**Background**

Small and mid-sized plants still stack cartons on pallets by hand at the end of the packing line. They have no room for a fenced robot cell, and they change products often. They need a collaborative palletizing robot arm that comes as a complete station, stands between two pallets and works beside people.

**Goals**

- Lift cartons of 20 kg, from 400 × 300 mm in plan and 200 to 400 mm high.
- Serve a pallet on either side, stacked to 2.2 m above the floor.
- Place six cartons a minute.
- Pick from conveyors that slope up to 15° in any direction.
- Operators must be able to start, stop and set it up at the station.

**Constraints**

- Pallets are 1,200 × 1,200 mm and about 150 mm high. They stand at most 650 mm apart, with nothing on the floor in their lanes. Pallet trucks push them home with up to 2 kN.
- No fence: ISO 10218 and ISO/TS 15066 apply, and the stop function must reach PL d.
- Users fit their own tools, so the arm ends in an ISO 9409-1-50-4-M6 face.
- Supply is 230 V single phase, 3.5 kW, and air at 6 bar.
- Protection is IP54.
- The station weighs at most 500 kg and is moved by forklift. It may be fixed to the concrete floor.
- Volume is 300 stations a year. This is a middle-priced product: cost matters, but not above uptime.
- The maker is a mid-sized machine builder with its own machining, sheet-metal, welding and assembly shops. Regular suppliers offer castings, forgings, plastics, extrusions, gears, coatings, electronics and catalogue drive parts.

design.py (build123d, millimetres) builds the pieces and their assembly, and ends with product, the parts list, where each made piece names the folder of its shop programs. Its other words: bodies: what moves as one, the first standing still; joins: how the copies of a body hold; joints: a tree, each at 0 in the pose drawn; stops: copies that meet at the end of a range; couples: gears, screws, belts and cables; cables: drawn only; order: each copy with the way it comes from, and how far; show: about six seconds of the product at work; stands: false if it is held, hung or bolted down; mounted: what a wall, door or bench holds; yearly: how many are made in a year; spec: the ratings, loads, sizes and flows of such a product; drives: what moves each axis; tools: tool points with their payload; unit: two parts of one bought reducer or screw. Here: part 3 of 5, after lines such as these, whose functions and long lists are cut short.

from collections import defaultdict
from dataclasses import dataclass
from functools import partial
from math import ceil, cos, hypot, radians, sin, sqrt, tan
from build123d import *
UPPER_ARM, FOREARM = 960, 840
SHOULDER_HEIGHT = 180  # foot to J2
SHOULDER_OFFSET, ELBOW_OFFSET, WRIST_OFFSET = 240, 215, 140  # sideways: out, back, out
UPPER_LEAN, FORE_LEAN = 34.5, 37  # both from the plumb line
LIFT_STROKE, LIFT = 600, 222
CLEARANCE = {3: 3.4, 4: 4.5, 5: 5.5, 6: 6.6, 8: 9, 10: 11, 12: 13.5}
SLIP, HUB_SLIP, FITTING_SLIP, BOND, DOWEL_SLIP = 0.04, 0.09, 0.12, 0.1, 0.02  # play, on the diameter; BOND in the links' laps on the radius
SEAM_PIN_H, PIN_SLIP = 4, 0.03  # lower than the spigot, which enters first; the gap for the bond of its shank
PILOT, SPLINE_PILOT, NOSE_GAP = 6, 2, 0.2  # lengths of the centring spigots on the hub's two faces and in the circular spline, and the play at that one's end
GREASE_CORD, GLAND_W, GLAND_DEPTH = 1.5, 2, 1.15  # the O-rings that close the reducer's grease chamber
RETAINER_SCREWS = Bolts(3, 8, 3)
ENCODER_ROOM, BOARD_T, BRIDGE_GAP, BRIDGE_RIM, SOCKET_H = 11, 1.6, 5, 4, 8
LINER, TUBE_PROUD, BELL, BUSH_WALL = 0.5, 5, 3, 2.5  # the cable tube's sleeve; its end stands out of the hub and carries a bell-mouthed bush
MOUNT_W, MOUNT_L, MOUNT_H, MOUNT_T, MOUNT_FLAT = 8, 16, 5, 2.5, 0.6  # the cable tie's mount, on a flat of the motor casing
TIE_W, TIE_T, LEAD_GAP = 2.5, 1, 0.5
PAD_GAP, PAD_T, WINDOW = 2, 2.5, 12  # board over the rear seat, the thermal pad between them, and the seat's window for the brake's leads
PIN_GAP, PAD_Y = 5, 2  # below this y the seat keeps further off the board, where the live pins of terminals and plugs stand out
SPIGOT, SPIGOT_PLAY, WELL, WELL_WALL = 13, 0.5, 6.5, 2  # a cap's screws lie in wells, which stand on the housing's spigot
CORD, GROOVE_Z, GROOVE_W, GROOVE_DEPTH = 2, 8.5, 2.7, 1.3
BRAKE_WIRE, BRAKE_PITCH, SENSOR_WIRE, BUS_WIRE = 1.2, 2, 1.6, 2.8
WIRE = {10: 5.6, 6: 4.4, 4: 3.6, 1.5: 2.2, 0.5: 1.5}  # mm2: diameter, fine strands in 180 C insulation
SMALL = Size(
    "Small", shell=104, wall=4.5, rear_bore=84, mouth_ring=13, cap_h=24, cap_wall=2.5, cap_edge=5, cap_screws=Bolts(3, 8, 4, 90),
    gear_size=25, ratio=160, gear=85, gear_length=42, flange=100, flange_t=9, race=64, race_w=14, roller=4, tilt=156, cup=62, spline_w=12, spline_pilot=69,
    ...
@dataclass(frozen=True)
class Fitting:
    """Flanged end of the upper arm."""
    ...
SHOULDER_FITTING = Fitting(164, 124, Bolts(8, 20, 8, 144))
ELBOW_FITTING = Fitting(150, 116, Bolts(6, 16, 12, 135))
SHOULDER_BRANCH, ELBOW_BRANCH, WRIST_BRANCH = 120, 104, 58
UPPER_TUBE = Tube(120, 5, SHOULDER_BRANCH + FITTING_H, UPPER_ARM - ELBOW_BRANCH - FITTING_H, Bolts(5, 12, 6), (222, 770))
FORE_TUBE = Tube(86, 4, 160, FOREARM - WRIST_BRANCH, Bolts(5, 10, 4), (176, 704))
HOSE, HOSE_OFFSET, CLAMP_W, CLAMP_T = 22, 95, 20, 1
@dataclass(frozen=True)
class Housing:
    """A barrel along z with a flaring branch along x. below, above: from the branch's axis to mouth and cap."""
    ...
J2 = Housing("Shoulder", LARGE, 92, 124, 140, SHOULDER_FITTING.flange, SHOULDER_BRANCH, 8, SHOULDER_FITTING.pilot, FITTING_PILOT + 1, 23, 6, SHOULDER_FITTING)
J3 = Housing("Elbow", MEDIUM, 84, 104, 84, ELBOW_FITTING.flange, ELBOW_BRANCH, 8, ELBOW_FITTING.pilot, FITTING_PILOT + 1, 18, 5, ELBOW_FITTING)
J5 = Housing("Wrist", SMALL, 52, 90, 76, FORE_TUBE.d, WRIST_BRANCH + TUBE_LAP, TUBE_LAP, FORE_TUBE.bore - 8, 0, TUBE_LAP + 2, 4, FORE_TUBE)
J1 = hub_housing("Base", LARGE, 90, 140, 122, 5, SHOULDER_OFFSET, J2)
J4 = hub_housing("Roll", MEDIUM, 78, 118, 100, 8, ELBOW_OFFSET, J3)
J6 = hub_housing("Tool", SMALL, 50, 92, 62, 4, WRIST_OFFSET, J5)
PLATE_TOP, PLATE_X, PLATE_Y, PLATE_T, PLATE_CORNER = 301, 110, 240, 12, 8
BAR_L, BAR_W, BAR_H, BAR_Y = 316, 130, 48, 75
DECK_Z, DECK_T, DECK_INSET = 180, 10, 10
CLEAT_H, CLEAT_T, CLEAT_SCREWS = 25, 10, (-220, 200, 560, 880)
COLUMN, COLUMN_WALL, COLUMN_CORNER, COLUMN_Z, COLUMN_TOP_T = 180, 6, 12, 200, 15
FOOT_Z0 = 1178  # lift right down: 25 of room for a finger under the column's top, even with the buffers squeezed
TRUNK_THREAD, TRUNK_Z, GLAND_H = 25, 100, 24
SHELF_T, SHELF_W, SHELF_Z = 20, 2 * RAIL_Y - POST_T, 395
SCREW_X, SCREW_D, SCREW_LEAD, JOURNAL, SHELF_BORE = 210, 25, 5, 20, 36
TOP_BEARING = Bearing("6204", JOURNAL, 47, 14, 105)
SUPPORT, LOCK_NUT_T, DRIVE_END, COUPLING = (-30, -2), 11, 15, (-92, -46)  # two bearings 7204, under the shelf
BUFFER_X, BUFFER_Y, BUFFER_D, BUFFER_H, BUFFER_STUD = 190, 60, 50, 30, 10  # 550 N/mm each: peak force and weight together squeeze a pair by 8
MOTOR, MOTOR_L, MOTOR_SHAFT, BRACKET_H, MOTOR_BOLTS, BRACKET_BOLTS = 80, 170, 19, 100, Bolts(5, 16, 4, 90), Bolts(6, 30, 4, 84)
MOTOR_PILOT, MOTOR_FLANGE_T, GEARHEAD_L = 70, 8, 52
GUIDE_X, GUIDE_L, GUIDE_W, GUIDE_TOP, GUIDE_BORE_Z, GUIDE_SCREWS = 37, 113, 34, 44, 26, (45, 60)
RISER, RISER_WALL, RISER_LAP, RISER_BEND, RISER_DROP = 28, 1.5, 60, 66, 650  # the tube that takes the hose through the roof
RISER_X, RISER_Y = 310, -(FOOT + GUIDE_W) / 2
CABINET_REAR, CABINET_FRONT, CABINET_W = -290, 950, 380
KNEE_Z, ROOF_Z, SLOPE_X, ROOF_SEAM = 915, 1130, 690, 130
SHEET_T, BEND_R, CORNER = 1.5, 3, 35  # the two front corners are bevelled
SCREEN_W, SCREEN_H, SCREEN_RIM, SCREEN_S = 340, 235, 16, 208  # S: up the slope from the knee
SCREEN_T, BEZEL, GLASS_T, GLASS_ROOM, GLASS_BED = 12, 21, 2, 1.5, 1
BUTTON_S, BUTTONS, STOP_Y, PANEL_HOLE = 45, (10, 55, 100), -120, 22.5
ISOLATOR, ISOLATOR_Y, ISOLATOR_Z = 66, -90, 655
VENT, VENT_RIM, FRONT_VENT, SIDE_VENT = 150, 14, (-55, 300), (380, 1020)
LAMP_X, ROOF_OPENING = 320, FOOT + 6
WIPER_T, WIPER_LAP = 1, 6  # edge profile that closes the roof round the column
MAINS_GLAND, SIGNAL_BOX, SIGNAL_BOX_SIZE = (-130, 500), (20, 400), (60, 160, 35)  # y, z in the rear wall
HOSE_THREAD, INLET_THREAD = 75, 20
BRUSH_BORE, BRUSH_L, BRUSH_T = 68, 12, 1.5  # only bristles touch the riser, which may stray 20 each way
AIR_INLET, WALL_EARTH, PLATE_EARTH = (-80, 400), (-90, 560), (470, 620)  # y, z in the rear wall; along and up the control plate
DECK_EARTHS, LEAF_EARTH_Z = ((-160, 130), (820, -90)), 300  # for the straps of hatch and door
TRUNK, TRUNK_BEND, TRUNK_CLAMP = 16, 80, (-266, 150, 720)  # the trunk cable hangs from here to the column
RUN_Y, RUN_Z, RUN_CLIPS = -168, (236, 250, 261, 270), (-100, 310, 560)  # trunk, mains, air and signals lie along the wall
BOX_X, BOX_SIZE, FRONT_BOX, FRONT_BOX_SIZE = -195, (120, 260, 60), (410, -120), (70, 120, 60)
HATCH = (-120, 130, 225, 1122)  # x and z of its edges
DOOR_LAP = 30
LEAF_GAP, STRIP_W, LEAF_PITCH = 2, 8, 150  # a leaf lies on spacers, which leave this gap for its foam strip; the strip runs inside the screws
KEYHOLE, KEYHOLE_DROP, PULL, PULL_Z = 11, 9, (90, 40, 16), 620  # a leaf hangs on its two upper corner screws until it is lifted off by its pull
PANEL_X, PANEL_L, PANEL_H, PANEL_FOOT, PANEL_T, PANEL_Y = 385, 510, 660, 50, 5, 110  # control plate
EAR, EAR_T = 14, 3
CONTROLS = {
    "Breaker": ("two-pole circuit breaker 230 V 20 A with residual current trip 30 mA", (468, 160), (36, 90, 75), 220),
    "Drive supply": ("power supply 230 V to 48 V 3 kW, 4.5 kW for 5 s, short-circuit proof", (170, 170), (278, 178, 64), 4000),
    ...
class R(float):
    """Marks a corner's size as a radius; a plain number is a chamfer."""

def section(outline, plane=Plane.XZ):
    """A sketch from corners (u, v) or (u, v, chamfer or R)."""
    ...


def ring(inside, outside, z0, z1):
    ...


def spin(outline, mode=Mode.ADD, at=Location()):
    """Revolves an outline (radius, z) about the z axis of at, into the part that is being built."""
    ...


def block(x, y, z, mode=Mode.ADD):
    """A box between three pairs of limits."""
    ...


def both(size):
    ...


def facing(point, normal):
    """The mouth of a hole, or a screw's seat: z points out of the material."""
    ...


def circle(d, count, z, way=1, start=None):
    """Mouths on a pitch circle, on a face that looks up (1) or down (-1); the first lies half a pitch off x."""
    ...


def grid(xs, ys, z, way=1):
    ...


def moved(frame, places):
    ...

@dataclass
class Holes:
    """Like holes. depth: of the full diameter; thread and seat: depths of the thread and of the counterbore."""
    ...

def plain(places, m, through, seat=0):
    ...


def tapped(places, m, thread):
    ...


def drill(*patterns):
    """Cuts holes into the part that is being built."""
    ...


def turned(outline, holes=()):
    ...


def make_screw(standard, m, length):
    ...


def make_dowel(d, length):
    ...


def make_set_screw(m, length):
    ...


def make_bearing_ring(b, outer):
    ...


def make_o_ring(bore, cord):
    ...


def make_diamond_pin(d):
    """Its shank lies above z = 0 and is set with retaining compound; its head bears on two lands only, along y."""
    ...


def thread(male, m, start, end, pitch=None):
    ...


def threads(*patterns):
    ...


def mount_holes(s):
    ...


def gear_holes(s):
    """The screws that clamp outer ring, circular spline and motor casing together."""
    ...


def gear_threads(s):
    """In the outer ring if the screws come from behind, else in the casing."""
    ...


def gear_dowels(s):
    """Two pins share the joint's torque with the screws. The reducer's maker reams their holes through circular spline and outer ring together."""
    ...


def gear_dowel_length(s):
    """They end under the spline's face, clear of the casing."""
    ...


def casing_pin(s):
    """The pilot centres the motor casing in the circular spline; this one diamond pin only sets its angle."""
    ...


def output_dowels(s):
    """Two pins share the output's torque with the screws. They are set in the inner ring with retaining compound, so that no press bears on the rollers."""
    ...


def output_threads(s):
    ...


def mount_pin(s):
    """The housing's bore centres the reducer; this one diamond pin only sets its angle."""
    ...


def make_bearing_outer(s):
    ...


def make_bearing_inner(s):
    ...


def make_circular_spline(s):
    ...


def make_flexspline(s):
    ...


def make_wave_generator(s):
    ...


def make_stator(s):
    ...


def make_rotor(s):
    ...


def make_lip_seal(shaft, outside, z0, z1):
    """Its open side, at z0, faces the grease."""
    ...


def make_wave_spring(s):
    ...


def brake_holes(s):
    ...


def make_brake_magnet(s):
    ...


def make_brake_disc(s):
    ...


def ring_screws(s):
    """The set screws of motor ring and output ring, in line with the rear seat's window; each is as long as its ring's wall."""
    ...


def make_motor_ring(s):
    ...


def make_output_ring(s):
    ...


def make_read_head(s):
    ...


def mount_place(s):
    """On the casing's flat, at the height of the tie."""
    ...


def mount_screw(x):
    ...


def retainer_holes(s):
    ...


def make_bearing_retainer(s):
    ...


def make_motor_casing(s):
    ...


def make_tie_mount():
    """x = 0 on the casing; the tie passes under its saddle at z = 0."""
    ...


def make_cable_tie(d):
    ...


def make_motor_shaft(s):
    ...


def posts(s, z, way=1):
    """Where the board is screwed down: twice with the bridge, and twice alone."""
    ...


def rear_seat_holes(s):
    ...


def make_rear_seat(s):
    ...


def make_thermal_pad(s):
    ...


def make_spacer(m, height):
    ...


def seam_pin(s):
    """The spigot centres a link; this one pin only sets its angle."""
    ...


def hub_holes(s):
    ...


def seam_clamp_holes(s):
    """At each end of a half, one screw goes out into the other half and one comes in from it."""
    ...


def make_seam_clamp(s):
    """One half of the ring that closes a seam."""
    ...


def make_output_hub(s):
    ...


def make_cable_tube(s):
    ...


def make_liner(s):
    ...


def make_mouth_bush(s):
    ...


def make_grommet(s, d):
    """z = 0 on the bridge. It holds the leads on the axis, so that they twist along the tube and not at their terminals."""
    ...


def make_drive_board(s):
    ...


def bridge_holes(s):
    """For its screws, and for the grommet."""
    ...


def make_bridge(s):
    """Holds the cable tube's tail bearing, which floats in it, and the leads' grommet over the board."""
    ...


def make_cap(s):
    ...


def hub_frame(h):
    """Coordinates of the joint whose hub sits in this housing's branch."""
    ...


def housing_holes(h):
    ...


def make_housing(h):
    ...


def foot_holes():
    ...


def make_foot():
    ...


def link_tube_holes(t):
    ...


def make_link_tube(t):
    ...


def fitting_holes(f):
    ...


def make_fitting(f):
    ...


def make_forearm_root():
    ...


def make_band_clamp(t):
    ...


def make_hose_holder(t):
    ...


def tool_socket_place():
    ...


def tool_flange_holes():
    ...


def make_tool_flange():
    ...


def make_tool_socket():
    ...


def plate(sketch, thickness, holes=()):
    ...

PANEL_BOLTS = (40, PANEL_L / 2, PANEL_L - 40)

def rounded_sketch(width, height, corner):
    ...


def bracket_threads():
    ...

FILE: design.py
def make_screw_bracket():
    (z0, z1), seat, lip = SUPPORT, TOP_BEARING.outside / 2, TOP_BEARING.outside / 2 - 4
    with BuildPart() as piece:
        block(both(MOTOR), both(MOTOR), (-BRACKET_H, 0))
        spin([(0, 0), (lip, 0), (lip, z1 + 0.03), (seat, z1 + 0.03), (seat, z0 - 0.03), (lip, z0 - 0.03), (lip, z0 - 2), (25, z0 - 2), (25, 4 - BRACKET_H),
              (MOTOR_PILOT / 2, 4 - BRACKET_H), (MOTOR_PILOT / 2, -BRACKET_H), (0, -BRACKET_H)], Mode.SUBTRACT)
        block((0, MOTOR), both(44), (8 - BRACKET_H, z0 - 2), Mode.SUBTRACT)
        drill(*bracket_threads())
    return piece.part


def make_bracket_bearing():
    return turned(ring(JOURNAL, TOP_BEARING.outside - 0.06, *SUPPORT))


def coupling_holes():
    """A screw across the slit of each hub."""
    levels = COUPLING[0] + 8, COUPLING[1] - 8
    return [plain([facing((18, 14, z), (1, 0, 0)) for z in levels], 4, 17, 12), tapped([facing((-0.5, 14, z), (1, 0, 0)) for z in levels], 4, 11)]


def make_coupling():
    (z0, z1), middle = COUPLING, sum(COUPLING) / 2
    with BuildPart() as piece:
        spin([(MOTOR_SHAFT / 2, z0), (20, z0, 1), (20, z1, 1), (DRIVE_END / 2, z1), (DRIVE_END / 2, middle), (MOTOR_SHAFT / 2, middle)])
        for span in ((z0, z0 + 18), (z1 - 18, z1)):
            block(both(1), (0, 21), span, Mode.SUBTRACT)
        drill(*coupling_holes())
    return piece.part


def motor_holes():
    return plain(circle(MOTOR_BOLTS.circle, MOTOR_BOLTS.count, -MOTOR_FLANGE_T, -1), MOTOR_BOLTS.m, MOTOR_FLANGE_T)


def flanged_body(length):
    """A square flange with its pilot on a round body, in the part that is being built."""
    pilot = (MOTOR_PILOT - SLIP) / 2
    block(both(MOTOR), both(MOTOR), (-MOTOR_FLANGE_T, 0))
    spin([(0, -length), (36, -length, 3), (36, -1), (pilot, -1), (pilot, 3), (0, 3)])
    drill(motor_holes())


def make_lift_motor():
    with BuildPart() as piece:
        flanged_body(MOTOR_L)
    return piece.part


MOTOR_ON_GEARHEAD = Plane((GEARHEAD_L, 0, -MOTOR / 2), x_dir=(0, 1, 0), z_dir=(-1, 0, 0)).location


def gearhead_threads():
    return tapped(moved(MOTOR_ON_GEARHEAD, circle(MOTOR_BOLTS.circle, MOTOR_BOLTS.count, 0, -1)), MOTOR_BOLTS.m, 10)


def make_gearhead():
    with BuildPart() as piece:
        flanged_body(MOTOR - 8)
        block((GEARHEAD_L - 10, GEARHEAD_L), both(MOTOR), (-MOTOR, 0))
        spin(ring(0, 50, 0, GEARHEAD_L), at=MOTOR_ON_GEARHEAD)
        spin(ring(0, MOTOR_PILOT, 0, 4), Mode.SUBTRACT, MOTOR_ON_GEARHEAD)
        spin(ring(0, MOTOR_SHAFT + 0.06, -60, 3), Mode.SUBTRACT)
        drill(gearhead_threads())
    return piece.part


def make_lift_motor_shaft():
    return turned([(0, -60), (MOTOR_SHAFT / 2, -60), (MOTOR_SHAFT / 2, 30, 0.5), (0, 30)])


def make_buffer():
    return turned([(0, -SHELF_T), (BUFFER_STUD / 2, -SHELF_T), (BUFFER_STUD / 2, 0), (BUFFER_D / 2, 0), (BUFFER_D / 2, BUFFER_H, 2), (0, BUFFER_H)])


def guide_sketch():
    """Seen from the side, with z = 0 at the foot as y."""
    return section([(0, -COLUMN_TOP_T), (GUIDE_L * 0.35, -COLUMN_TOP_T), (GUIDE_L * 0.55, 8, R(10)), (GUIDE_L, 8), (GUIDE_L, GUIDE_TOP), (0, GUIDE_TOP)], Plane.XY)


def guide_holes():
    """Its screws, the riser's socket, and the hose's way."""
    mouth = [facing((GUIDE_L, GUIDE_BORE_Z, GUIDE_W / 2), (1, 0, 0))]
    return [plain(grid([x - GUIDE_X for x in GUIDE_SCREWS], [-COLUMN_TOP_T / 2], GUIDE_W), 6, GUIDE_W, 14),
            Holes(mouth, HOSE + 2, GUIDE_L + 0.5, seat_d=RISER + BOND, seat=RISER_LAP)]


def make_hose_guide():
    return plate(guide_sketch(), GUIDE_W, guide_holes())


RISER_REACH = RISER_X - GUIDE_X - GUIDE_L + RISER_LAP


def make_riser():
    """From its end in the hose guide along x, then down."""
    with BuildPart() as piece:
        with BuildLine(Plane.XZ) as path:
            FilletPolyline((0, 0), (RISER_REACH, 0), (RISER_REACH, -RISER_BEND - RISER_DROP), radius=RISER_BEND)
        with BuildSketch(Plane.YZ) as wall:
            Circle(RISER / 2)
            Circle(RISER / 2 - RISER_WALL, mode=Mode.SUBTRACT)
        sweep(wall.sketch, path.line)
    return piece.part


def make_brush_ring():
    bore, r = BRUSH_BORE / 2, HOSE_THREAD / 2
    return turned([(bore, -BRUSH_L), (r, -BRUSH_L), (r, 0), (r + 4, 0), (r + 4, 2.5, 1), (bore, 2.5, 1)])


def make_bristles():
    return turned(ring(RISER + 0.2, BRUSH_BORE, -BRUSH_T, 0))


# ================================================================ cabinet
@dataclass
class Folded:
    """A bent strip: its outer corners (x, z), turning left, and its cut-outs (leg, along, across, diameter or two sides)."""

    corners: list
    width: float
    thickness: float
    cuts: list
    bevel: float = 0  # by which the first leg is narrower on each side

    radius = property(lambda f: max(BEND_R, f.thickness))

    def leg(self, k, along=0, across=0):
        """A place on the outside of a leg: x along it, z outward."""
        (x0, z0), (x1, z1) = self.corners[k:k + 2]
        return Plane((x0, 0, z0), x_dir=(x1 - x0, 0, z1 - z0), z_dir=(z1 - z0, 0, x0 - x1)).location * Pos(along, across, 0)


def bevel_cut(f, way, start):
    """What one edge loses, about the second leg's start: from start on it is cut back, then it runs out to the full width."""
    (x0, _), (x1, _) = f.corners[1:3]
    run, edge = f.bevel / Plane(f.leg(1)).x_dir.dot(Vector(x1 - x0, 0).normalized()), f.width / 2
    return [(start, way * (edge - f.bevel)), (f.radius, way * (edge - f.bevel)), (run + 2, way * edge), (start, way * edge)]


def make_folded(f, holes=()):
    normals = [Plane(f.leg(k)).z_dir for k in range(len(f.corners) - 1)]
    inner = []
    for (x, z), a, b in zip(f.corners, normals[:1] + normals, normals + normals[-1:]):
        mitre = (a + b) * (f.thickness / (1 + a.dot(b)))
        inner.append((x - mitre.X, z - mitre.Z))
    bent = lambda corners, r: [corners[0], *[(*corner, R(r)) for corner in corners[1:-1]], corners[-1]]
    with BuildPart() as piece:
        extrude(section(bent(f.corners, f.radius + f.thickness) + bent(inner, f.radius)[::-1]), f.width / 2, both=True)
        for k, along, across, *size in f.cuts:
            with BuildSketch(Plane(f.leg(k, along, across))):
                RectangleRounded(*size, 3) if len(size) == 2 else Circle(size[0] / 2)
            extrude(amount=-f.thickness - 0.1, mode=Mode.SUBTRACT)
        for way in (-1, 1) * bool(f.bevel):
            (x0, z0), (_, z1) = f.corners[:2]
            block((x0 - f.thickness, x0), sorted((way * (f.width / 2 - f.bevel), way * f.width)), (z0, z1), Mode.SUBTRACT)
            extrude(section(bevel_cut(f, way, -2 * f.radius), Plane(f.leg(1))), 3 * f.radius, dir=-normals[1], mode=Mode.SUBTRACT)
        drill(*holes)
    return piece.part


SCREEN_FIXINGS = [(x, y) for x in both(SCREEN_H - SCREEN_RIM) for y in both(SCREEN_W - SCREEN_RIM)]
VENT_FIXINGS = [(x, y) for x in both(VENT - VENT_RIM) for y in both(VENT - VENT_RIM)]
ISOLATOR_FIXINGS = [(0, y) for y in both(ISOLATOR - 16)]
# Places on the two wraps: leg, along, across (across is -y)
AT_VENT, AT_ISOLATOR, AT_SCREEN = (0, FRONT_VENT[1] - DECK_Z, -FRONT_VENT[0]), (0, ISOLATOR_Z - DECK_Z, -ISOLATOR_Y), (1, SCREEN_S, 0)
AT_ISOLATOR_EARTH = (0, AT_ISOLATOR[1] + 11, AT_ISOLATOR[2])
AT_BUTTONS, AT_STOP = [(1, BUTTON_S, -y) for y in BUTTONS], (1, BUTTON_S, -STOP_Y)
AT_LAMP, AT_HOSE = (2, SLOPE_X - LAMP_X, 0), (2, SLOPE_X - RISER_X, -RISER_Y)
AT_BOX, AT_FRONT_BOX = (0, ROOF_SEAM - BOX_X, 0), (2, SLOPE_X - FRONT_BOX[0], -FRONT_BOX[1])
AT_MAINS, AT_AIR, AT_EARTH, AT_SIGNALS = [(1, ROOF_Z - z, -y) for y, z in (MAINS_GLAND, AIR_INLET, WALL_EARTH, SIGNAL_BOX)]


def box_fixings(size):
    return [(0, y) for y in both(size[1] - 60)]


def opening(at, size, fixings):
    leg, along, across = at
    return [(*at, *size), *[(leg, along + x, across + y, CLEARANCE[4]) for x, y in fixings]]


VENT_OPENING = (VENT - 2 * VENT_RIM + 1,) * 2
CONSOLE = Folded([(CABINET_FRONT, DECK_Z), (CABINET_FRONT, KNEE_Z), (SLOPE_X, ROOF_Z), (ROOF_SEAM, ROOF_Z)], CABINET_W - 2 * SHEET_T, SHEET_T, [
    *opening(AT_VENT, VENT_OPENING, VENT_FIXINGS), *opening(AT_ISOLATOR, [35], ISOLATOR_FIXINGS),
    *opening(AT_SCREEN, (SCREEN_H - 2 * SCREEN_RIM + 1, SCREEN_W - 2 * SCREEN_RIM + 1), SCREEN_FIXINGS),
    *[(*at, PANEL_HOLE) for at in (*AT_BUTTONS, AT_STOP, AT_LAMP)], (*AT_HOSE, HOSE_THREAD + 0.5), *opening(AT_FRONT_BOX, [16], box_fixings(FRONT_BOX_SIZE))], CORNER)
HOOD = Folded([(ROOF_SEAM, ROOF_Z), (CABINET_REAR, ROOF_Z), (CABINET_REAR, DECK_Z)], CONSOLE.width, SHEET_T, [
    (0, ROOF_SEAM, 0, ROOF_OPENING, ROOF_OPENING), *opening(AT_BOX, [16], box_fixings(BOX_SIZE)), *opening(AT_SIGNALS, [16], box_fixings(SIGNAL_BOX_SIZE)),
    (*AT_MAINS, INLET_THREAD + 0.5), (*AT_AIR, INLET_THREAD + 0.5)])
CONTROL_PLATE = Folded([(0, PANEL_H), (0, 0), (PANEL_FOOT, 0)], PANEL_L, PANEL_T, [(1, PANEL_FOOT - 15, x - PANEL_L / 2, CLEARANCE[6]) for x in PANEL_BOLTS])


def plate_place(along, up):
    return CONTROL_PLATE.leg(0, PANEL_H - up, along - PANEL_L / 2)


def control_place(name):
    return plate_place(*CONTROLS[name][1])


def ear_holes(name):
    return plain(grid([0], both(CONTROLS[name][2][0] + EAR), EAR_T), 5, EAR_T)


def control_plate_holes():
    return [tapped([control_place(name) * at * Pos(0, 0, -EAR_T) for name in CONTROLS for at in ear_holes(name).places], 5, PANEL_T + 0.5),
            tapped([plate_place(*PLATE_EARTH)], 5, PANEL_T + 0.5)]


def make_control_plate():
    return make_folded(CONTROL_PLATE, control_plate_holes())


def make_control(name):
    along, up, deep = CONTROLS[name][2]
    with BuildPart() as piece:
        block(both(up), both(along), (0, deep))
        block(both(up / 2), both(along + 2 * EAR), (0, EAR_T))
        drill(ear_holes(name))
    return piece.part


def door_fixings(door):
    """The four corners first, each lower one before its upper one; then those between them."""
    x0, x1, z0, z1 = door[0] + DOOR_LAP / 2, door[1] - DOOR_LAP / 2, door[2] + DOOR_LAP / 2, door[3] - DOOR_LAP / 2
    across, high = ceil((x1 - x0) / LEAF_PITCH), ceil((z1 - z0) / LEAF_PITCH)
    return [*[(x, z) for x in (x0, x1) for z in (z0, z1)],
            *[(x0 + (x1 - x0) * k / across, z) for k in range(1, across) for z in (z0, z1)],
            *[(x, z0 + (z1 - z0) * k / high) for k in range(1, high) for x in (x0, x1)]]


SIDE_SETBACK = BEND_R * tan(radians(45 / 2))
SIDE_END = CABINET_FRONT - CORNER - SIDE_SETBACK  # where a side bends in toward the front
SIDE_END_Z = KNEE_Z + (CABINET_FRONT - SIDE_END) * (ROOF_Z - KNEE_Z) / (CABINET_FRONT - SLOPE_X)


def corner_outline(x=0):
    """A side's bevelled strip, from its bend at x on."""
    end = x + CORNER * sqrt(2) - SIDE_SETBACK
    return [(x, DECK_Z), (end, DECK_Z), (end, KNEE_Z), (x, SIDE_END_Z)]


def side_sketch(door):
    """A side of the cabinet, with height as y; the side with the hatch has a vent too."""
    x0, x1, z0, z1 = door
    corners = CONSOLE.corners[2:-1] + HOOD.corners[1:-1]
    with BuildSketch() as sketch:
        add(section([(SIDE_END, DECK_Z), (SIDE_END, SIDE_END_Z), *[(*corner, R(BEND_R + SHEET_T)) for corner in corners], HOOD.corners[-1]], Plane.XY))
        with Locations(((x0 + x1) / 2, (z0 + z1) / 2)):
            RectangleRounded(x1 - x0 - 2 * DOOR_LAP, z1 - z0 - 2 * DOOR_LAP, 10, mode=Mode.SUBTRACT)
        with Locations(*door_fixings(door)):
            Circle(3.2, mode=Mode.SUBTRACT)  # self-clinching nuts M5
        with Locations(*[(x, DECK_Z + 16) for x in CLEAT_SCREWS]):
            Circle(CLEARANCE[5] / 2, mode=Mode.SUBTRACT)
        if door == HATCH:
            with Locations(SIDE_VENT):
                RectangleRounded(*VENT_OPENING, 3, mode=Mode.SUBTRACT)
                with Locations(*VENT_FIXINGS):
                    Circle(CLEARANCE[4] / 2, mode=Mode.SUBTRACT)
    return sketch.sketch


def side_fold(door):
    """The hatch's side folds up from its flat, the door's side down."""
    return 45 if door == HATCH else -45


def make_side(door):
    fold = side_fold(door)
    z = SHEET_T + BEND_R if fold > 0 else -BEND_R
    strip = Plane(Pos(SIDE_END, 0, z) * Rot(0, -fold, 0) * Pos(0, 0, -z))
    with BuildPart() as piece:
        extrude(side_sketch(door), SHEET_T, dir=(0, 0, 1))
        edge = section([(DECK_Z, 0), (SIDE_END_Z, 0), (SIDE_END_Z, SHEET_T), (DECK_Z, SHEET_T)], Plane.YZ.offset(SIDE_END))
        revolve(edge, Axis((SIDE_END, 0, z), (0, -fold, 0)), abs(fold))
        extrude(section(corner_outline(), strip), SHEET_T, dir=strip.z_dir)
    return piece.part


def door_sketch(door):
    x0, x1, z0, z1 = door
    with BuildSketch() as sketch:
        with Locations(((x0 + x1) / 2, (z0 + z1) / 2)):
            RectangleRounded(x1 - x0, z1 - z0, 4)
        with Locations(*door_fixings(door)):
            Circle(CLEARANCE[5] / 2, mode=Mode.SUBTRACT)
        with Locations(*[(x, z - KEYHOLE_DROP) for x, z in door_fixings(door)[1:4:2]]):
            Circle(KEYHOLE / 2, mode=Mode.SUBTRACT)
            Rectangle(CLEARANCE[5], KEYHOLE_DROP, align=(Align.CENTER, Align.MIN), mode=Mode.SUBTRACT)
        with Locations(((x0 + x1) / 2, PULL_Z)):
            RectangleRounded(*PULL[:2], 3, mode=Mode.SUBTRACT)
    return sketch.sketch


def make_pull():
    """z = 0 on the leaf's outside; two barbs catch behind the sheet."""
    width, height, depth = PULL
    with BuildPart() as piece:
        extrude(rounded_sketch(width + 10, height + 10, 6), 2)
        extrude(rounded_sketch(width - 0.2, height - 0.2, 3), -depth)
        extrude(Pos(0, 0, 2) * rounded_sketch(width - 3, height - 3, 1.6), -depth - 0.5, mode=Mode.SUBTRACT)
        for y in (-1, 1):
            extrude(section([(y * (height / 2 - 0.5), -SHEET_T), (y * (height / 2 + 0.5), -SHEET_T), (y * (height / 2 - 0.5), -SHEET_T - 6)], Plane.YZ), 12, both=True)
    return piece.part


def make_door(door):
    return plate(door_sketch(door), SHEET_T)


def leaf_gasket_sketch(door):
    """Round the opening, inside screws and keyholes."""
    x0, x1, z0, z1 = door
    inner, outer = 2 * DOOR_LAP, 2 * (DOOR_LAP - STRIP_W)
    with BuildSketch() as sketch:
        with Locations(((x0 + x1) / 2, (z0 + z1) / 2)):
            RectangleRounded(x1 - x0 - outer, z1 - z0 - outer, 10 + STRIP_W)
            RectangleRounded(x1 - x0 - inner, z1 - z0 - inner, 10, mode=Mode.SUBTRACT)
    return sketch.sketch


def make_leaf_gasket(door):
    """As it is pressed; z = 0 in its middle."""
    with BuildPart() as piece:
        extrude(leaf_gasket_sketch(door), LEAF_GAP / 2, both=True)
    return piece.part


def make_leaf_spacer():
    return turned(ring(CLEARANCE[5], 12, 0, LEAF_GAP))


def make_clinch_nut():
    return turned([(2.5, -0.9), (3.2, -0.9), (3.2, 0), (4.35, 0), (4.35, 2), (2.5, 2)])


def back_threads(fixings):
    return tapped([facing((x, y, 0), (0, 0, -1)) for x, y in fixings], 4, 7)


def make_earth_stud(screwed):
    """With its lock washer, lug and nut."""
    return turned([*([(0, -5), (2.5, -5), (2.5, 0)] if screwed else [(0, 0)]), (5, 0), (5, 4), (4, 4), (4, 9), (2.5, 9), (2.5, 14), (0, 14)])


def make_wiper():
    """z = 0 on the roof; its slot takes the sheet's edge and its lip lies on the column."""
    outside = rounded_sketch(ROOF_OPENING + 2 * WIPER_LAP, ROOF_OPENING + 2 * WIPER_LAP, 3 + WIPER_LAP)
    with BuildPart() as piece:
        extrude(outside, WIPER_T)
        extrude(rounded_sketch(ROOF_OPENING, ROOF_OPENING, 3), -SHEET_T)
        extrude(Pos(0, 0, -SHEET_T) * outside, -WIPER_T)
        extrude(rounded_sketch(COLUMN + 0.2, COLUMN + 0.2, COLUMN_CORNER + 0.1), 5, both=True, mode=Mode.SUBTRACT)
    return piece.part


def make_cable_clamp(d, wall):
    """About the cable; its foot stands on a wall that lies this far along -x."""
    with BuildPart() as piece:
        spin(ring(d + 0.2, d + 6, *both(20)))
        block((-wall, -d / 2 - 1), both(10), both(20))
    return piece.part


def make_run_clip():
    """y = 0 on the door's side of the cabinet."""
    deep, low, high = CONSOLE.width / 2 + RUN_Y + TRUNK / 2 + 0.5, RUN_Z[0] - TRUNK / 2 - 0.5, RUN_Z[-1] + 6
    with BuildPart() as piece:
        block(both(16), (0, deep + 1.5), (low - 1.5, high + 1.5))
        block(both(16), (1.5, deep), (low, high), Mode.SUBTRACT)
    return piece.part


def leaf_earth(door, way):
    """The stud inside a door."""
    return facing((door[1] - 3 * DOOR_LAP, way * (CABINET_W / 2 + LEAF_GAP), LEAF_EARTH_Z), (0, -way, 0))


def pane(inset):
    """Limits of the screen's window, less inset all round."""
    return both(SCREEN_H - 2 * (BEZEL + inset)), both(SCREEN_W - 2 * (BEZEL + inset))


def make_screen():
    with BuildPart() as piece:
        extrude(rounded_sketch(SCREEN_H, SCREEN_W, 6), SCREEN_T)
        extrude(rounded_sketch(SCREEN_H - 2 * SCREEN_RIM, SCREEN_W - 2 * SCREEN_RIM, 3), -40)
        block(*pane(0), (SCREEN_T - GLASS_T - GLASS_BED, SCREEN_T), Mode.SUBTRACT)
        drill(back_threads(SCREEN_FIXINGS))
    return piece.part


def make_screen_glass():
    with BuildPart() as piece:
        block(*pane(GLASS_ROOM), (SCREEN_T - GLASS_T, SCREEN_T))
    return piece.part


def make_screen_gasket():
    with BuildPart() as piece:
        block(*pane(0), (SCREEN_T - GLASS_T - GLASS_BED, SCREEN_T - GLASS_T))
        block(*pane(6), (0, SCREEN_T), Mode.SUBTRACT)
    return piece.part


def make_vent():
    clear = VENT - 2 * VENT_RIM
    with BuildPart() as piece:
        extrude(rounded_sketch(VENT, VENT, 5), 11)
        extrude(rounded_sketch(clear, clear, 3), -25)
        with BuildSketch(Plane.XY.offset(11)):
            with GridLocations(12, 0, 10, 1):
                Rectangle(6, clear - 8)
        extrude(amount=-36, mode=Mode.SUBTRACT)
        drill(back_threads(VENT_FIXINGS))
    return piece.part


def make_isolator():
    with BuildPart() as piece:
        extrude(rounded_sketch(ISOLATOR, ISOLATOR, 5), 11)
        spin([(0, -55), (17, -55), (17, 11), (26, 11), (26, 20, 2), (0, 20)])
        block(both(50), both(11), (19, 38))
        drill(back_threads(ISOLATOR_FIXINGS))
    return piece.part


def make_box(size):
    with BuildPart() as piece:
        extrude(rounded_sketch(*size[:2], 10), size[2])
        fillet(piece.edges().group_by(Axis.Z)[-1], 4)
        drill(back_threads(box_fixings(size)))
    return piece.part

def make_button():
    return turned([(0, -30), (11, -30), (11, 0), (14.5, 0), (14.5, 8, 1.5), (11, 8), (11, 10, 1), (0, 10)])


def make_stop_button():
    return turned([(0, -30), (11, -30), (11, 0), (15, 0), (15, 10), (9, 10), (9, 20), (20, 20), (20, 33, R(9)), (0, 33)])


def make_lamp():
    return turned([(0, -30), (11, -30), (11, 0), (30, 0), (30, 42, R(27)), (0, 42)])


def make_gland(m, bore):
    return turned([(bore / 2, -12), (m / 2, -12), (m / 2, 0), (m / 2 + 4, 0), (m / 2 + 4, 6), (m / 2 + 1, 6), (m / 2 + 1, GLAND_H, 3), (bore / 2, GLAND_H)])


# ================================================================ where the axes lie
X, Y, Z = Vector(1, 0, 0), Vector(0, 1, 0), Vector(0, 0, 1)
FOOT_Z = FOOT_Z0 + LIFT
ALONG_UPPER = Vector(-sin(radians(UPPER_LEAN)), 0, cos(radians(UPPER_LEAN)))
ALONG_FORE = Vector(-sin(radians(FORE_LEAN)), 0, -cos(radians(FORE_LEAN)))
TURRET = Z * (FOOT_Z + SHOULDER_HEIGHT)
SHOULDER = TURRET - Y * SHOULDER_OFFSET
ELBOW = SHOULDER + ALONG_UPPER * UPPER_ARM
ROLL = ELBOW + Y * ELBOW_OFFSET
WRIST = ROLL + ALONG_FORE * FOREARM
TOOL = WRIST - Y * WRIST_OFFSET
BAR_Z = -PLATE_TOP - PLATE_T - BAR_H / 2


def frame(origin, x, z):
    return Plane(origin, x_dir=x, z_dir=z).location


@dataclass
class Axle:
    """One of the arm's six axes: its housing, the bodies of housing and output, and the housing that takes its hub."""

    name: str
    housing: Housing
    centre: Vector
    to_cap: Vector
    to_branch: Vector
    house: str
    output: str
    limit: int
    posed: float
    tube_lead: float  # the 48 V leads in its cable tube, and in its branch
    branch_lead: float
    partner: "Axle" = None

    size = property(lambda a: a.housing.size)
    rotor = property(lambda a: f"{a.name} rotor")
    at = property(lambda a: frame(a.centre - a.to_cap * a.housing.below, a.to_branch, a.to_cap))
    out = property(lambda a: a.partner.at * hub_frame(a.partner.housing) if a.partner else a.at)


A1 = Axle("base", J1, TURRET, Z, -Y, "turret", "column", 180, 0, WIRE[10], WIRE[10])
A2 = Axle("shoulder", J2, SHOULDER, -Y, ALONG_UPPER, "upper arm", "turret", 180, UPPER_LEAN, WIRE[10], WIRE[6], A1)
A4 = Axle("roll", J4, ROLL, -ALONG_FORE, -Y, "elbow", "forearm", 150, 0, WIRE[1.5], WIRE[6])
A3 = Axle("elbow", J3, ELBOW, -Y, -ALONG_UPPER, "upper arm", "elbow", 150, 180 - UPPER_LEAN - FORE_LEAN, WIRE[6], WIRE[6], A4)
A6 = Axle("tool", J6, TOOL, Z, Y, "wrist", "tool", 180, 0, WIRE[0.5], WIRE[1.5])
A5 = Axle("wrist", J5, WRIST, Y, -ALONG_FORE, "forearm", "wrist", 180, -FORE_LEAN, WIRE[1.5], WIRE[1.5], A6)
AXLES = (A1, A2, A3, A4, A5, A6)

# ================================================================ pieces, copies, joins and the order of assembly
PIECES, MAKERS, PLACES = {}, {}, defaultdict(list)
BODIES, JOINS, ROLE = defaultdict(list, station=[]), [], {}
GREY, BLACK, WHITE = "#9b9ea1 paint", "#1b1c1e paint", "#dcdcda paint"
CAST, ALUMINIUM, STEEL, SHEET = "aluminium A356", "aluminium 6061-T6", "mild steel S235", "steel DC01"
STRONG_ALUMINIUM = "aluminium 7075-T6"


def made(name, material, finish, make, *sizes, folder=None):
    PIECES[name] = {"folder": folder or name.lower().replace(" ", "_"), "material": material, "finish": finish}
    MAKERS[name] = partial(make, *sizes)
    return name


def bought(name, sold_as, make, *sizes, **words):
    PIECES[name] = {"bought": sold_as, **words}
    MAKERS[name] = partial(make, *sizes)
    return name


def place(piece, body, at, *joined):
    """One more copy; joined: (other copy, kind of join)."""
    PLACES[piece].append(at)
    name = f"{piece}-{len(PLACES[piece])}"
    BODIES[body].append(name)
    JOINS.extend([name, other, kind] for other, kind in joined)
    return name


def copies(piece):
    shape = MAKERS[piece]()
    return [at * shape for at in PLACES[piece]]


def xyz(v):
    return [round(c, 6) for c in v]


def up(at):
    return Plane(at).z_dir


class Group:
    """Steps of assembly, built aside under a name or on the floor."""

    def __init__(self, name=None):
        self.name, self.steps = name, []

    def put(self, names, way=None, travel=None, **words):
        step = {"put": [names] if isinstance(names, str) else list(names), **words}
        self.steps.append(step if way is None else {**step, "from": xyz(way), "travel": travel})
        return names

    def take(self, group, way, travel):
        self.steps.append({"group": group.name, "steps": group.steps})
        self.put(f"@{group.name}", way, travel)

    def each(self, piece, body, places, travel, *joined, singly=False, **words):
        """Copies that go in against their own z; those that come the same way share a step."""
        ways = defaultdict(list)
        for k, at in enumerate(places):
            ways[tuple(xyz(up(at))), k * singly].append(place(piece, body, at, *joined))
        for (way, _), names in ways.items():
            self.put(names, way, travel, **words)
        return [name for names in ways.values() for name in names]

    def screw(self, body, at, holes, length, standard="ISO4762", pocket=0, **words):
        standard = "ISO10642" if holes.cone else standard
        kind = {"ISO4762": "Cap screw", "ISO10642": "Countersunk screw", "ISO7380": "Button screw"}[standard]
        size = f"M{holes.m}x{length}"
        self.each(bought(f"{kind} {size}", f"{standard} {size}", make_screw, standard, holes.m, length), body, moved(at, holes.seats), length + holes.seat + pocket + 2, **words)

    def dowel(self, body, at, holes, length, into, deep=None, join="press"):
        d, deep = round(holes.d), deep or holes.depth - 1
        piece = bought(f"Dowel {d}x{length}", f"ISO2338 {d}x{length}", make_dowel, d, length)
        self.each(piece, body, [at * mouth * Pos(0, 0, -deep) for mouth in holes.places], length + 2, (into, join))

    def bearing(self, b, at, way, travel, seat, seat_body, shaft, shaft_body):
        """seat is None where the outer ring floats."""
        sold = f"BEARING {b.name}" if b.name != "6907" else f"deep groove ball bearing {b.name}-2RS {b.bore} x {b.outside} x {b.width}"
        words = lambda share: {"finish": "steel", "material": "bearing steel 100Cr6", "grams": round(b.grams * share)} if b.name == "6907" else {}
        outer = place(bought(f"Bearing {b.name} outer ring", sold, make_bearing_ring, b, True, **words(0.65)), seat_body, at, *([(seat, "press")] if seat else []))
        inner = place(bought(f"Bearing {b.name} inner ring", sold, make_bearing_ring, b, False, **words(0.35)), shaft_body, at, (shaft, "press"))
        self.put([outer, inner], way, travel)


def o_ring(bore, cord):
    return bought(f"O-ring {bore}x{cord:g}", f"ORING {bore}x{cord:g}", make_o_ring, bore, cord, material="rubber NBR")


def spacer(m, height):
    return bought(f"Board spacer M{m}x{height}", f"solder-on spacer for M{m}, {height} high", make_spacer, m, height, finish="steel", material="brass C360")


def diamond_pin(s):
    return bought(f"Diamond pin {s.hub_pin}", f"diamond locating pin {s.hub_pin} g6, {SEAM_PIN_H} high, shank f7, hardened", make_diamond_pin, s.hub_pin, finish="steel", material="tool steel O1")


def reducer(a):
    """The five parts of the bought unit, each on the body that carries it."""
    s, parts = a.size, []
    sold = f"strain wave reducer size {s.gear_size}, {s.ratio}:1, hollow, with sealed cross-roller bearing {s.race} for {s.tilt} N m of tilt, greased, its circular spline sealed to the outer ring"
    tapped_in = {make_bearing_inner: [output_threads(s)], make_bearing_outer: [gear_threads(s)] * s.from_behind}
    for (name, make, body, at), grams in zip((("cross-roller outer ring", make_bearing_outer, a.house, a.at), ("cross-roller inner ring", make_bearing_inner, a.output, a.out),
                                              ("circular spline", make_circular_spline, a.house, a.at), ("flexspline", make_flexspline, a.output, a.out),
                                              ("wave generator", make_wave_generator, a.rotor, a.at)), s.gear_grams):
        words = {"threads": threads(*tapped_in[make])} if tapped_in.get(make) else {}
        parts.append(place(bought(f"{s.name} {name}", sold, make, s, finish="steel", material="alloy steel 42CrMo4", grams=grams, **words), body, at))
    return parts


def cartridge(a):
    """Motor, brake, reducer, encoders and drive board of one axis."""
    s, at, n, back, front = a.size, a.at, a.size.name, a.to_cap, -a.to_cap
    g, long = Group(f"{a.name} cartridge"), round(s.z_top - s.z_hub) + 10
    motor = f"frameless servo motor {s.stator} x {s.stack}, rotor {s.rotor}, 48 V, {s.motor_nm[0]:g} N m, {s.motor_nm[1]:g} N m peak, {s.speed * s.ratio // 6} rpm, with thermistor"
    brake = f"spring-applied disc brake {s.brake_nm:g} N m, 48 V"
    encoder = f"dual magnetic absolute ring encoder {s.shaft} / {s.tail.bore}, 19 bit, 3.3 V"

    shaft = place(made(f"{n} motor shaft", "alloy steel 42CrMo4", "steel", make_motor_shaft, s), a.rotor, at)
    casing = g.put(place(made(f"{n} motor casing", ALUMINIUM, "aluminium", make_motor_casing, s), a.house, at))
    g.put(place(bought(f"{n} lip seal", f"radial shaft seal {s.shaft} x {s.seal} x {s.seal_w} NBR", make_lip_seal, s.shaft, s.seal, s.z_seal, s.z_bearing - 0.3,
                       finish="black rubber", material="rubber NBR"), a.house, at, (casing, "press")), back, long)
    # The front bearing locates the shaft both ways: its rings are pressed and also set with retaining compound, and the outer one lies between the casing's shoulder and the retainer.
    # It is pressed on the bare shaft first; a sleeve on its outer ring then presses the two into the casing.
    spindle = Group(f"{a.name} shaft")
    spindle.put(shaft)
    spindle.bearing(s.bearing, at * Pos(0, 0, s.z_bearing), front, long, casing, a.house, shaft, a.rotor)
    g.take(spindle, back, long)
    on_web = at * Pos(0, 0, s.z_web)
    g.put(place(made(f"{n} bearing retainer", STEEL, "blackened steel", make_bearing_retainer, s), a.house, on_web), back, long)
    g.screw(a.house, on_web, retainer_holes(s), RETAINER_SCREWS.length, "ISO7380")
    stator = place(bought(f"{n} stator", motor, make_stator, s, finish="copper", material="electrical steel M270-35A", grams=s.motor_grams[0]), a.house, at, (casing, "glue"))
    rotor = place(bought(f"{n} rotor", motor, make_rotor, s, finish="blackened steel", material="steel C45", grams=s.motor_grams[1]), a.rotor, at, (shaft, "glue"))
    g.put([stator, rotor], back, long)
    g.bearing(s.bearing, at * Pos(0, 0, s.z_rear), back, long, None, a.house, shaft, a.rotor)
    g.put(place(bought(f"Wave spring {s.bearing.outside}", f"wave spring for bearing {s.bearing.name}, free height 2.5", make_wave_spring, s, finish="steel", material="spring steel"), a.house, at), back, long)
    g.put(place(made(f"{n} rear seat", ALUMINIUM, "aluminium", make_rear_seat, s), a.house, at), back, long)
    g.screw(a.house, at, rear_seat_holes(s)[0], s.seat_screw)
    mount = g.put(place(bought("Tie mount", "screw-on cable tie mount for M3", make_tie_mount, finish="white plastic", material="PA6"), a.house, at * mount_place(s)), a.to_branch, 10)
    g.screw(a.house, at * mount_place(s), plain(mount_screw(MOUNT_T), 3, MOUNT_T), 8, "ISO7380")

    g.put(place(o_ring(s.nose_ring, GREASE_CORD), a.house, at * Pos(0, 0, s.z_gear - SPLINE_PILOT + GLAND_DEPTH / 2)), front, 10)
    g.put(place(diamond_pin(s), a.house, at * casing_pin(s), (casing, "glue")), front, 15)
    gear = Group(f"{a.name} reducer")
    outer, inner, _, cup, wave = gear.put(reducer(a))
    gear.dowel(a.house, at, gear_dowels(s), gear_dowel_length(s), outer, gear_dowel_length(s) + 1)
    g.take(gear, front, long)
    JOINS.append([wave, shaft, "glue"])  # the flat drives it; the bond takes its end thrust and seals it
    g.screw(a.house, at, gear_holes(s), s.gear_bolts.length)
    g.put(place(bought(f"{n} tube seal", f"radial shaft seal {s.track} x {s.tube_seal} x {s.tube_seal_w} FKM", make_lip_seal, s.track, s.tube_seal, s.z_spline - s.tube_seal_w, s.z_spline,
                       finish="black rubber", material="rubber FKM"), a.rotor, at, (wave, "press")), front, long)
    g.dowel(a.output, a.out, output_dowels(s), round(2.5 * s.output_dowel), inner, join="glue")

    magnet = place(bought(f"{n} brake magnet", brake, make_brake_magnet, s, finish="zinc steel", material="mild steel S235", grams=round(0.9 * s.brake_grams)), a.house, at)
    disc = place(bought(f"{n} brake disc", brake, make_brake_disc, s, finish="blackened steel", material="steel C45", grams=round(0.1 * s.brake_grams)), a.rotor, at)
    g.put([magnet, disc], back, 60)
    g.screw(a.house, at, brake_holes(s), s.brake_bolts.length)

    output = Group(f"{a.name} output")
    hub = output.put(place(made(f"{n} output hub", STRONG_ALUMINIUM, "aluminium", make_output_hub, s), a.output, a.out))
    output.put(place(diamond_pin(s), a.output, a.out * seam_pin(s), (hub, "glue")), front, 15)
    tube = output.put(place(made(f"{n} cable tube", "alloy steel 42CrMo4", "blackened steel", make_cable_tube, s), a.output, a.out, (hub, "glue")), back, 30)
    output.put(place(made(f"{n} mouth bush", "acetal (POM)", "white plastic", make_mouth_bush, s), a.output, a.out, (tube, "press")), front, 20)
    liner = bought(f"{n} tube liner", f"PTFE sleeving {s.tube_bore - 2 * LINER:g} x {LINER:g}, cut to length", make_liner, s, finish="white plastic", material="PTFE")
    output.put(place(liner, a.output, a.out), back, long)
    output.put(place(o_ring(s.pilot_ring, GREASE_CORD), a.output, a.out * Pos(0, 0, s.z_out + PILOT / 2)), back, long)
    g.take(output, front, long)
    g.screw(a.output, a.out, hub_holes(s)[0], s.output.length)

    # Each ring slides on its seat: it is set to the rear seat's rim with a gauge, which gives the read head its gap, and locked there.
    for name, make, body, holes in zip(("motor", "output"), (make_motor_ring, make_output_ring), (a.rotor, a.output), ring_screws(s)):
        g.put(place(bought(f"{n} {name} encoder ring", f"{encoder}, {name} ring", make, s, finish="blackened steel", material="stainless steel 430", threads=threads(holes)), body, at), back, 40)
        length = int(holes.depth)
        g.each(bought(f"Set screw M{holes.m}x{length}", f"ISO4026 M{holes.m}x{length}", make_set_screw, holes.m, length), body, moved(at, holes.places), length + 2)

    g.put(place(made(f"{n} thermal pad", "silicone", "#7fa7c9 rubber", make_thermal_pad, s), a.house, at * Pos(0, 0, s.z_rim)), back, 40)
    drive = Group(f"{a.name} drive")
    board = drive.put(place(made(f"{n} drive board", "FR4", "green", make_drive_board, s), a.house, at * Pos(0, 0, s.z_board)))
    drive.put(place(bought(f"{n} read head", encoder + ", read head", make_read_head, s, finish="black plastic", material="PBT-GF30", grams=2), a.house, at, (board, "solder")), front, 10)
    for under in posts(s, s.z_board, -1):
        drive.each(spacer(s.post, PAD_GAP if under.position.Y > PAD_Y else PIN_GAP), a.house, [at * under], 10, (board, "solder"))
    corners = posts(s, s.z_board + BOARD_T)
    drive.each(spacer(s.post, BRIDGE_GAP), a.house, moved(at, corners[:2]), 10, (board, "solder"))
    g.take(drive, back, 40)
    g.screw(a.house, at, plain(corners[2:], s.post, BOARD_T), {4: 14, 3: 12}[s.post])
    g.bearing(s.tail, at * Pos(0, 0, s.z_bridge), back, 20, None, a.house, tube, a.output)
    over = at * Pos(0, 0, s.z_bridge) * Rot(0, 0, s.bridge_angle)
    bridge = g.put(place(made(f"{n} bridge", ALUMINIUM, "aluminium", make_bridge, s), a.house, over), back, 30)
    g.screw(a.house, over, bridge_holes(s)[0], {4: 30, 3: 25}[s.post])
    grommet = bought(f"Grommet {s.tube_bore} for {a.tube_lead:g}", f"slit strain-relief grommet for hole {s.tube_bore}, two leads {a.tube_lead:g} and one {BUS_WIRE:g}", make_grommet, s, a.tube_lead,
                     finish="black rubber", material="silicone")
    g.put(place(grommet, a.house, at * Pos(0, 0, s.z_top), (bridge, "glue")), back, 10)  # set in silicone adhesive, so that the leads' twist does not turn it
    ROLE[a.name] = {"stator": stator, "rotor": rotor, "wave": wave, "cup": cup, "hub": hub, "mount": mount}
    return g


def joint(a):
    """A cartridge in its housing."""
    s, h, g = a.size, a.housing, Group(f"{a.name} joint")
    housing = g.put(place(made(f"{h.name} housing", CAST, GREY, make_housing, h), a.house, a.at))
    g.put(place(diamond_pin(s), a.house, a.at * mount_pin(s), (housing, "glue")), -a.to_cap, 15)
    if isinstance(h.takes, Fitting):
        g.dowel(a.house, a.at, housing_holes(h)[4], 16, housing)
    g.take(cartridge(a), -a.to_cap, round(s.z_top) + 10)
    g.screw(a.house, a.at, mount_holes(s), s.mount.length)
    # The branch's leads are laid in now, and tied through its opening.
    tie = bought(f"Cable tie on {a.branch_lead:g}", f"cable tie {TIE_W:g} x 100, heat-stabilised", make_cable_tie, a.branch_lead, finish="black plastic", material="PA6", flexible=True)
    g.put(place(tie, a.house, a.at * mount_place(s), (ROLE[a.name]["mount"], "tie")), in_place="tied")
    ROLE[a.name]["housing"] = housing
    return g


def close_seam(g, a, link):
    """Two halves of a clamp draw hub and link together, face on face.
    Four screws 12.9 at 11, 8 or 3 kN press the faces with 200, 146 or 55 kN: they lift at 5,900, 3,300 or 800 N m of tilt, and slip at 2,000, 1,100 or 270 N m of torque."""
    s = a.size
    name, finish = ("Forearm clamp", BLACK) if a is A4 else (f"{s.name} clamp", "aluminium" if s is SMALL else GREY)
    half, halves = made(name, STRONG_ALUMINIUM, finish, make_seam_clamp, s, folder=f"{s.name.lower()}_clamp"), [a.out * Rot(0, 0, turn) for turn in (0, 180)]
    for at in halves:
        g.put(place(half, a.output, at, (ROLE[a.name]["hub"], "clamp"), (link, "clamp")), Plane(at).y_dir, s.clamp // 2)
    for at in halves:
        g.screw(a.output, at, seam_clamp_holes(s)[0], s.clamp_screws.length, pocket=s.clamp // 2)


def close_cap(g, a):
    s, b, at = a.size, a.size.cap_screws, a.at * Pos(0, 0, a.housing.shoulder)
    g.put(place(o_ring(int(s.groove), CORD), a.house, at * Pos(0, 0, GROOVE_Z + GROOVE_W / 2)), a.to_cap, 10)
    g.put(place(made(f"{s.name} cap", "PC-ABS V0", "#b3b6b9 plastic", make_cap, s), a.house, at), a.to_cap, 45)
    screw = bought(f"Sealing screw M{b.m}x{b.length}", f"socket head sealing screw M{b.m} x {b.length}, with a seal under its head", make_screw, "ISO4762", b.m, b.length,
                   finish="blackened steel", material="stainless steel 304", threads=[thread(True, b.m, (0, 0, 0), (0, 0, -b.length))])
    g.each(screw, a.house, moved(at, circle(b.circle, b.count, SPIGOT + WELL_WALL)), s.cap_h)


UPPER_AT = A2.at * J2.branch
FORE_AT = A4.at * Pos(0, 0, J4.below) * Rot(180, 0, 0)
HOLDERS = {"upper arm": [frame(SHOULDER + ALONG_UPPER * z, Y.cross(ALONG_UPPER), ALONG_UPPER) for z in UPPER_TUBE.clamps],
           "forearm": [frame(ROLL + ALONG_FORE * z, Y.cross(ALONG_FORE), ALONG_FORE) for z in FORE_TUBE.clamps]}


def hose_holders(g, body, t, tube):
    """Slid over the tube's far end."""
    sold = f"band clamp {t.d} with conduit holder {HOSE}"
    band = bought(f"Band clamp {t.d}", sold, make_band_clamp, t, finish="stainless steel", material="stainless steel 304", grams=t.d)
    holder = bought(f"Hose holder {t.d}", sold, make_hose_holder, t, finish="black plastic", material="PA6")
    for at, z in zip(HOLDERS[body], t.clamps):
        g.put([place(band, body, at, (tube, "clamp")), place(holder, body, at)], up(at), t.end - z + CLAMP_W)


def arm(g):
    foot_at = Pos(0, 0, FOOT_Z)
    foot = g.put(place(made("Foot", CAST, GREY, make_foot), "column", foot_at), Z, 40)
    g.screw("column", foot_at, foot_holes()[0], 35)
    g.take(joint(A1), Z, 40)
    close_seam(g, A1, foot)
    g.take(joint(A2), -Y, 40)
    close_seam(g, A2, ROLE["base"]["housing"])

    link, tube_at = Group("upper arm link"), UPPER_AT * Pos(0, 0, UPPER_TUBE.start)
    low_at, high_at = UPPER_AT * Pos(0, 0, SHOULDER_BRANCH), A3.at * J3.branch * Pos(0, 0, ELBOW_BRANCH)
    upper = link.put(place(made("Upper arm tube", ALUMINIUM, BLACK, make_link_tube, UPPER_TUBE), "upper arm", tube_at))
    hose_holders(link, "upper arm", UPPER_TUBE, upper)
    link.put(place(made("Shoulder fitting", ALUMINIUM, BLACK, make_fitting, SHOULDER_FITTING), "upper arm", low_at, (upper, "glue")), -ALONG_UPPER, 40)
    link.put(place(made("Elbow fitting", ALUMINIUM, BLACK, make_fitting, ELBOW_FITTING), "upper arm", high_at, (upper, "glue")), ALONG_UPPER, 40)
    for holes in link_tube_holes(UPPER_TUBE):
        link.screw("upper arm", tube_at, holes, UPPER_TUBE.screws.length)
    g.take(link, ALONG_UPPER, 20)
    g.screw("upper arm", low_at, fitting_holes(SHOULDER_FITTING)[0], SHOULDER_FITTING.bolts.length, singly=True)
    g.take(joint(A3), ALONG_UPPER, 20)
    g.screw("upper arm", high_at, fitting_holes(ELBOW_FITTING)[0], ELBOW_FITTING.bolts.length, singly=True)
    g.take(joint(A4), Y, 40)
    close_seam(g, A3, ROLE["roll"]["housing"])

    root = g.put(place(made("Forearm root", ALUMINIUM, BLACK, make_forearm_root), "forearm", A4.at), ALONG_FORE, 40)
    close_seam(g, A4, root)
    tube_at = FORE_AT * Pos(0, 0, FORE_TUBE.start)
    fore = g.put(place(made("Forearm tube", ALUMINIUM, BLACK, make_link_tube, FORE_TUBE), "forearm", tube_at, (root, "glue")), ALONG_FORE, 40)
    near, far = link_tube_holes(FORE_TUBE)
    g.screw("forearm", tube_at, near, FORE_TUBE.screws.length)
    hose_holders(g, "forearm", FORE_TUBE, fore)
    g.take(joint(A5), ALONG_FORE, 40)
    JOINS.append([ROLE["wrist"]["housing"], fore, "glue"])
    g.screw("forearm", tube_at, far, FORE_TUBE.screws.length)
    g.take(joint(A6), -Y, 40)
    close_seam(g, A5, ROLE["tool"]["housing"])

    end = Group("tool end")
    flange = ROLE["flange"] = end.put(place(made("Tool flange", ALUMINIUM, "aluminium", make_tool_flange), "tool", A6.at))
    end.each(bought("Tool socket", "panel socket M8, 4 poles: 48 V 4 A and bus pair, with potted leads and terminating cap", make_tool_socket, finish="steel", material="brass C360", grams=6, threads=[thread(True, 8, (0, 0, 0), (0, 0, -7))]),
             "tool", moved(A6.at, tool_socket_place()), 10)
    end.dowel("tool", A6.at, tool_flange_holes()[1], 14, flange)
    g.take(end, -Z, 30)
    close_seam(g, A6, flange)
    for a in AXLES:
        close_cap(g, a)
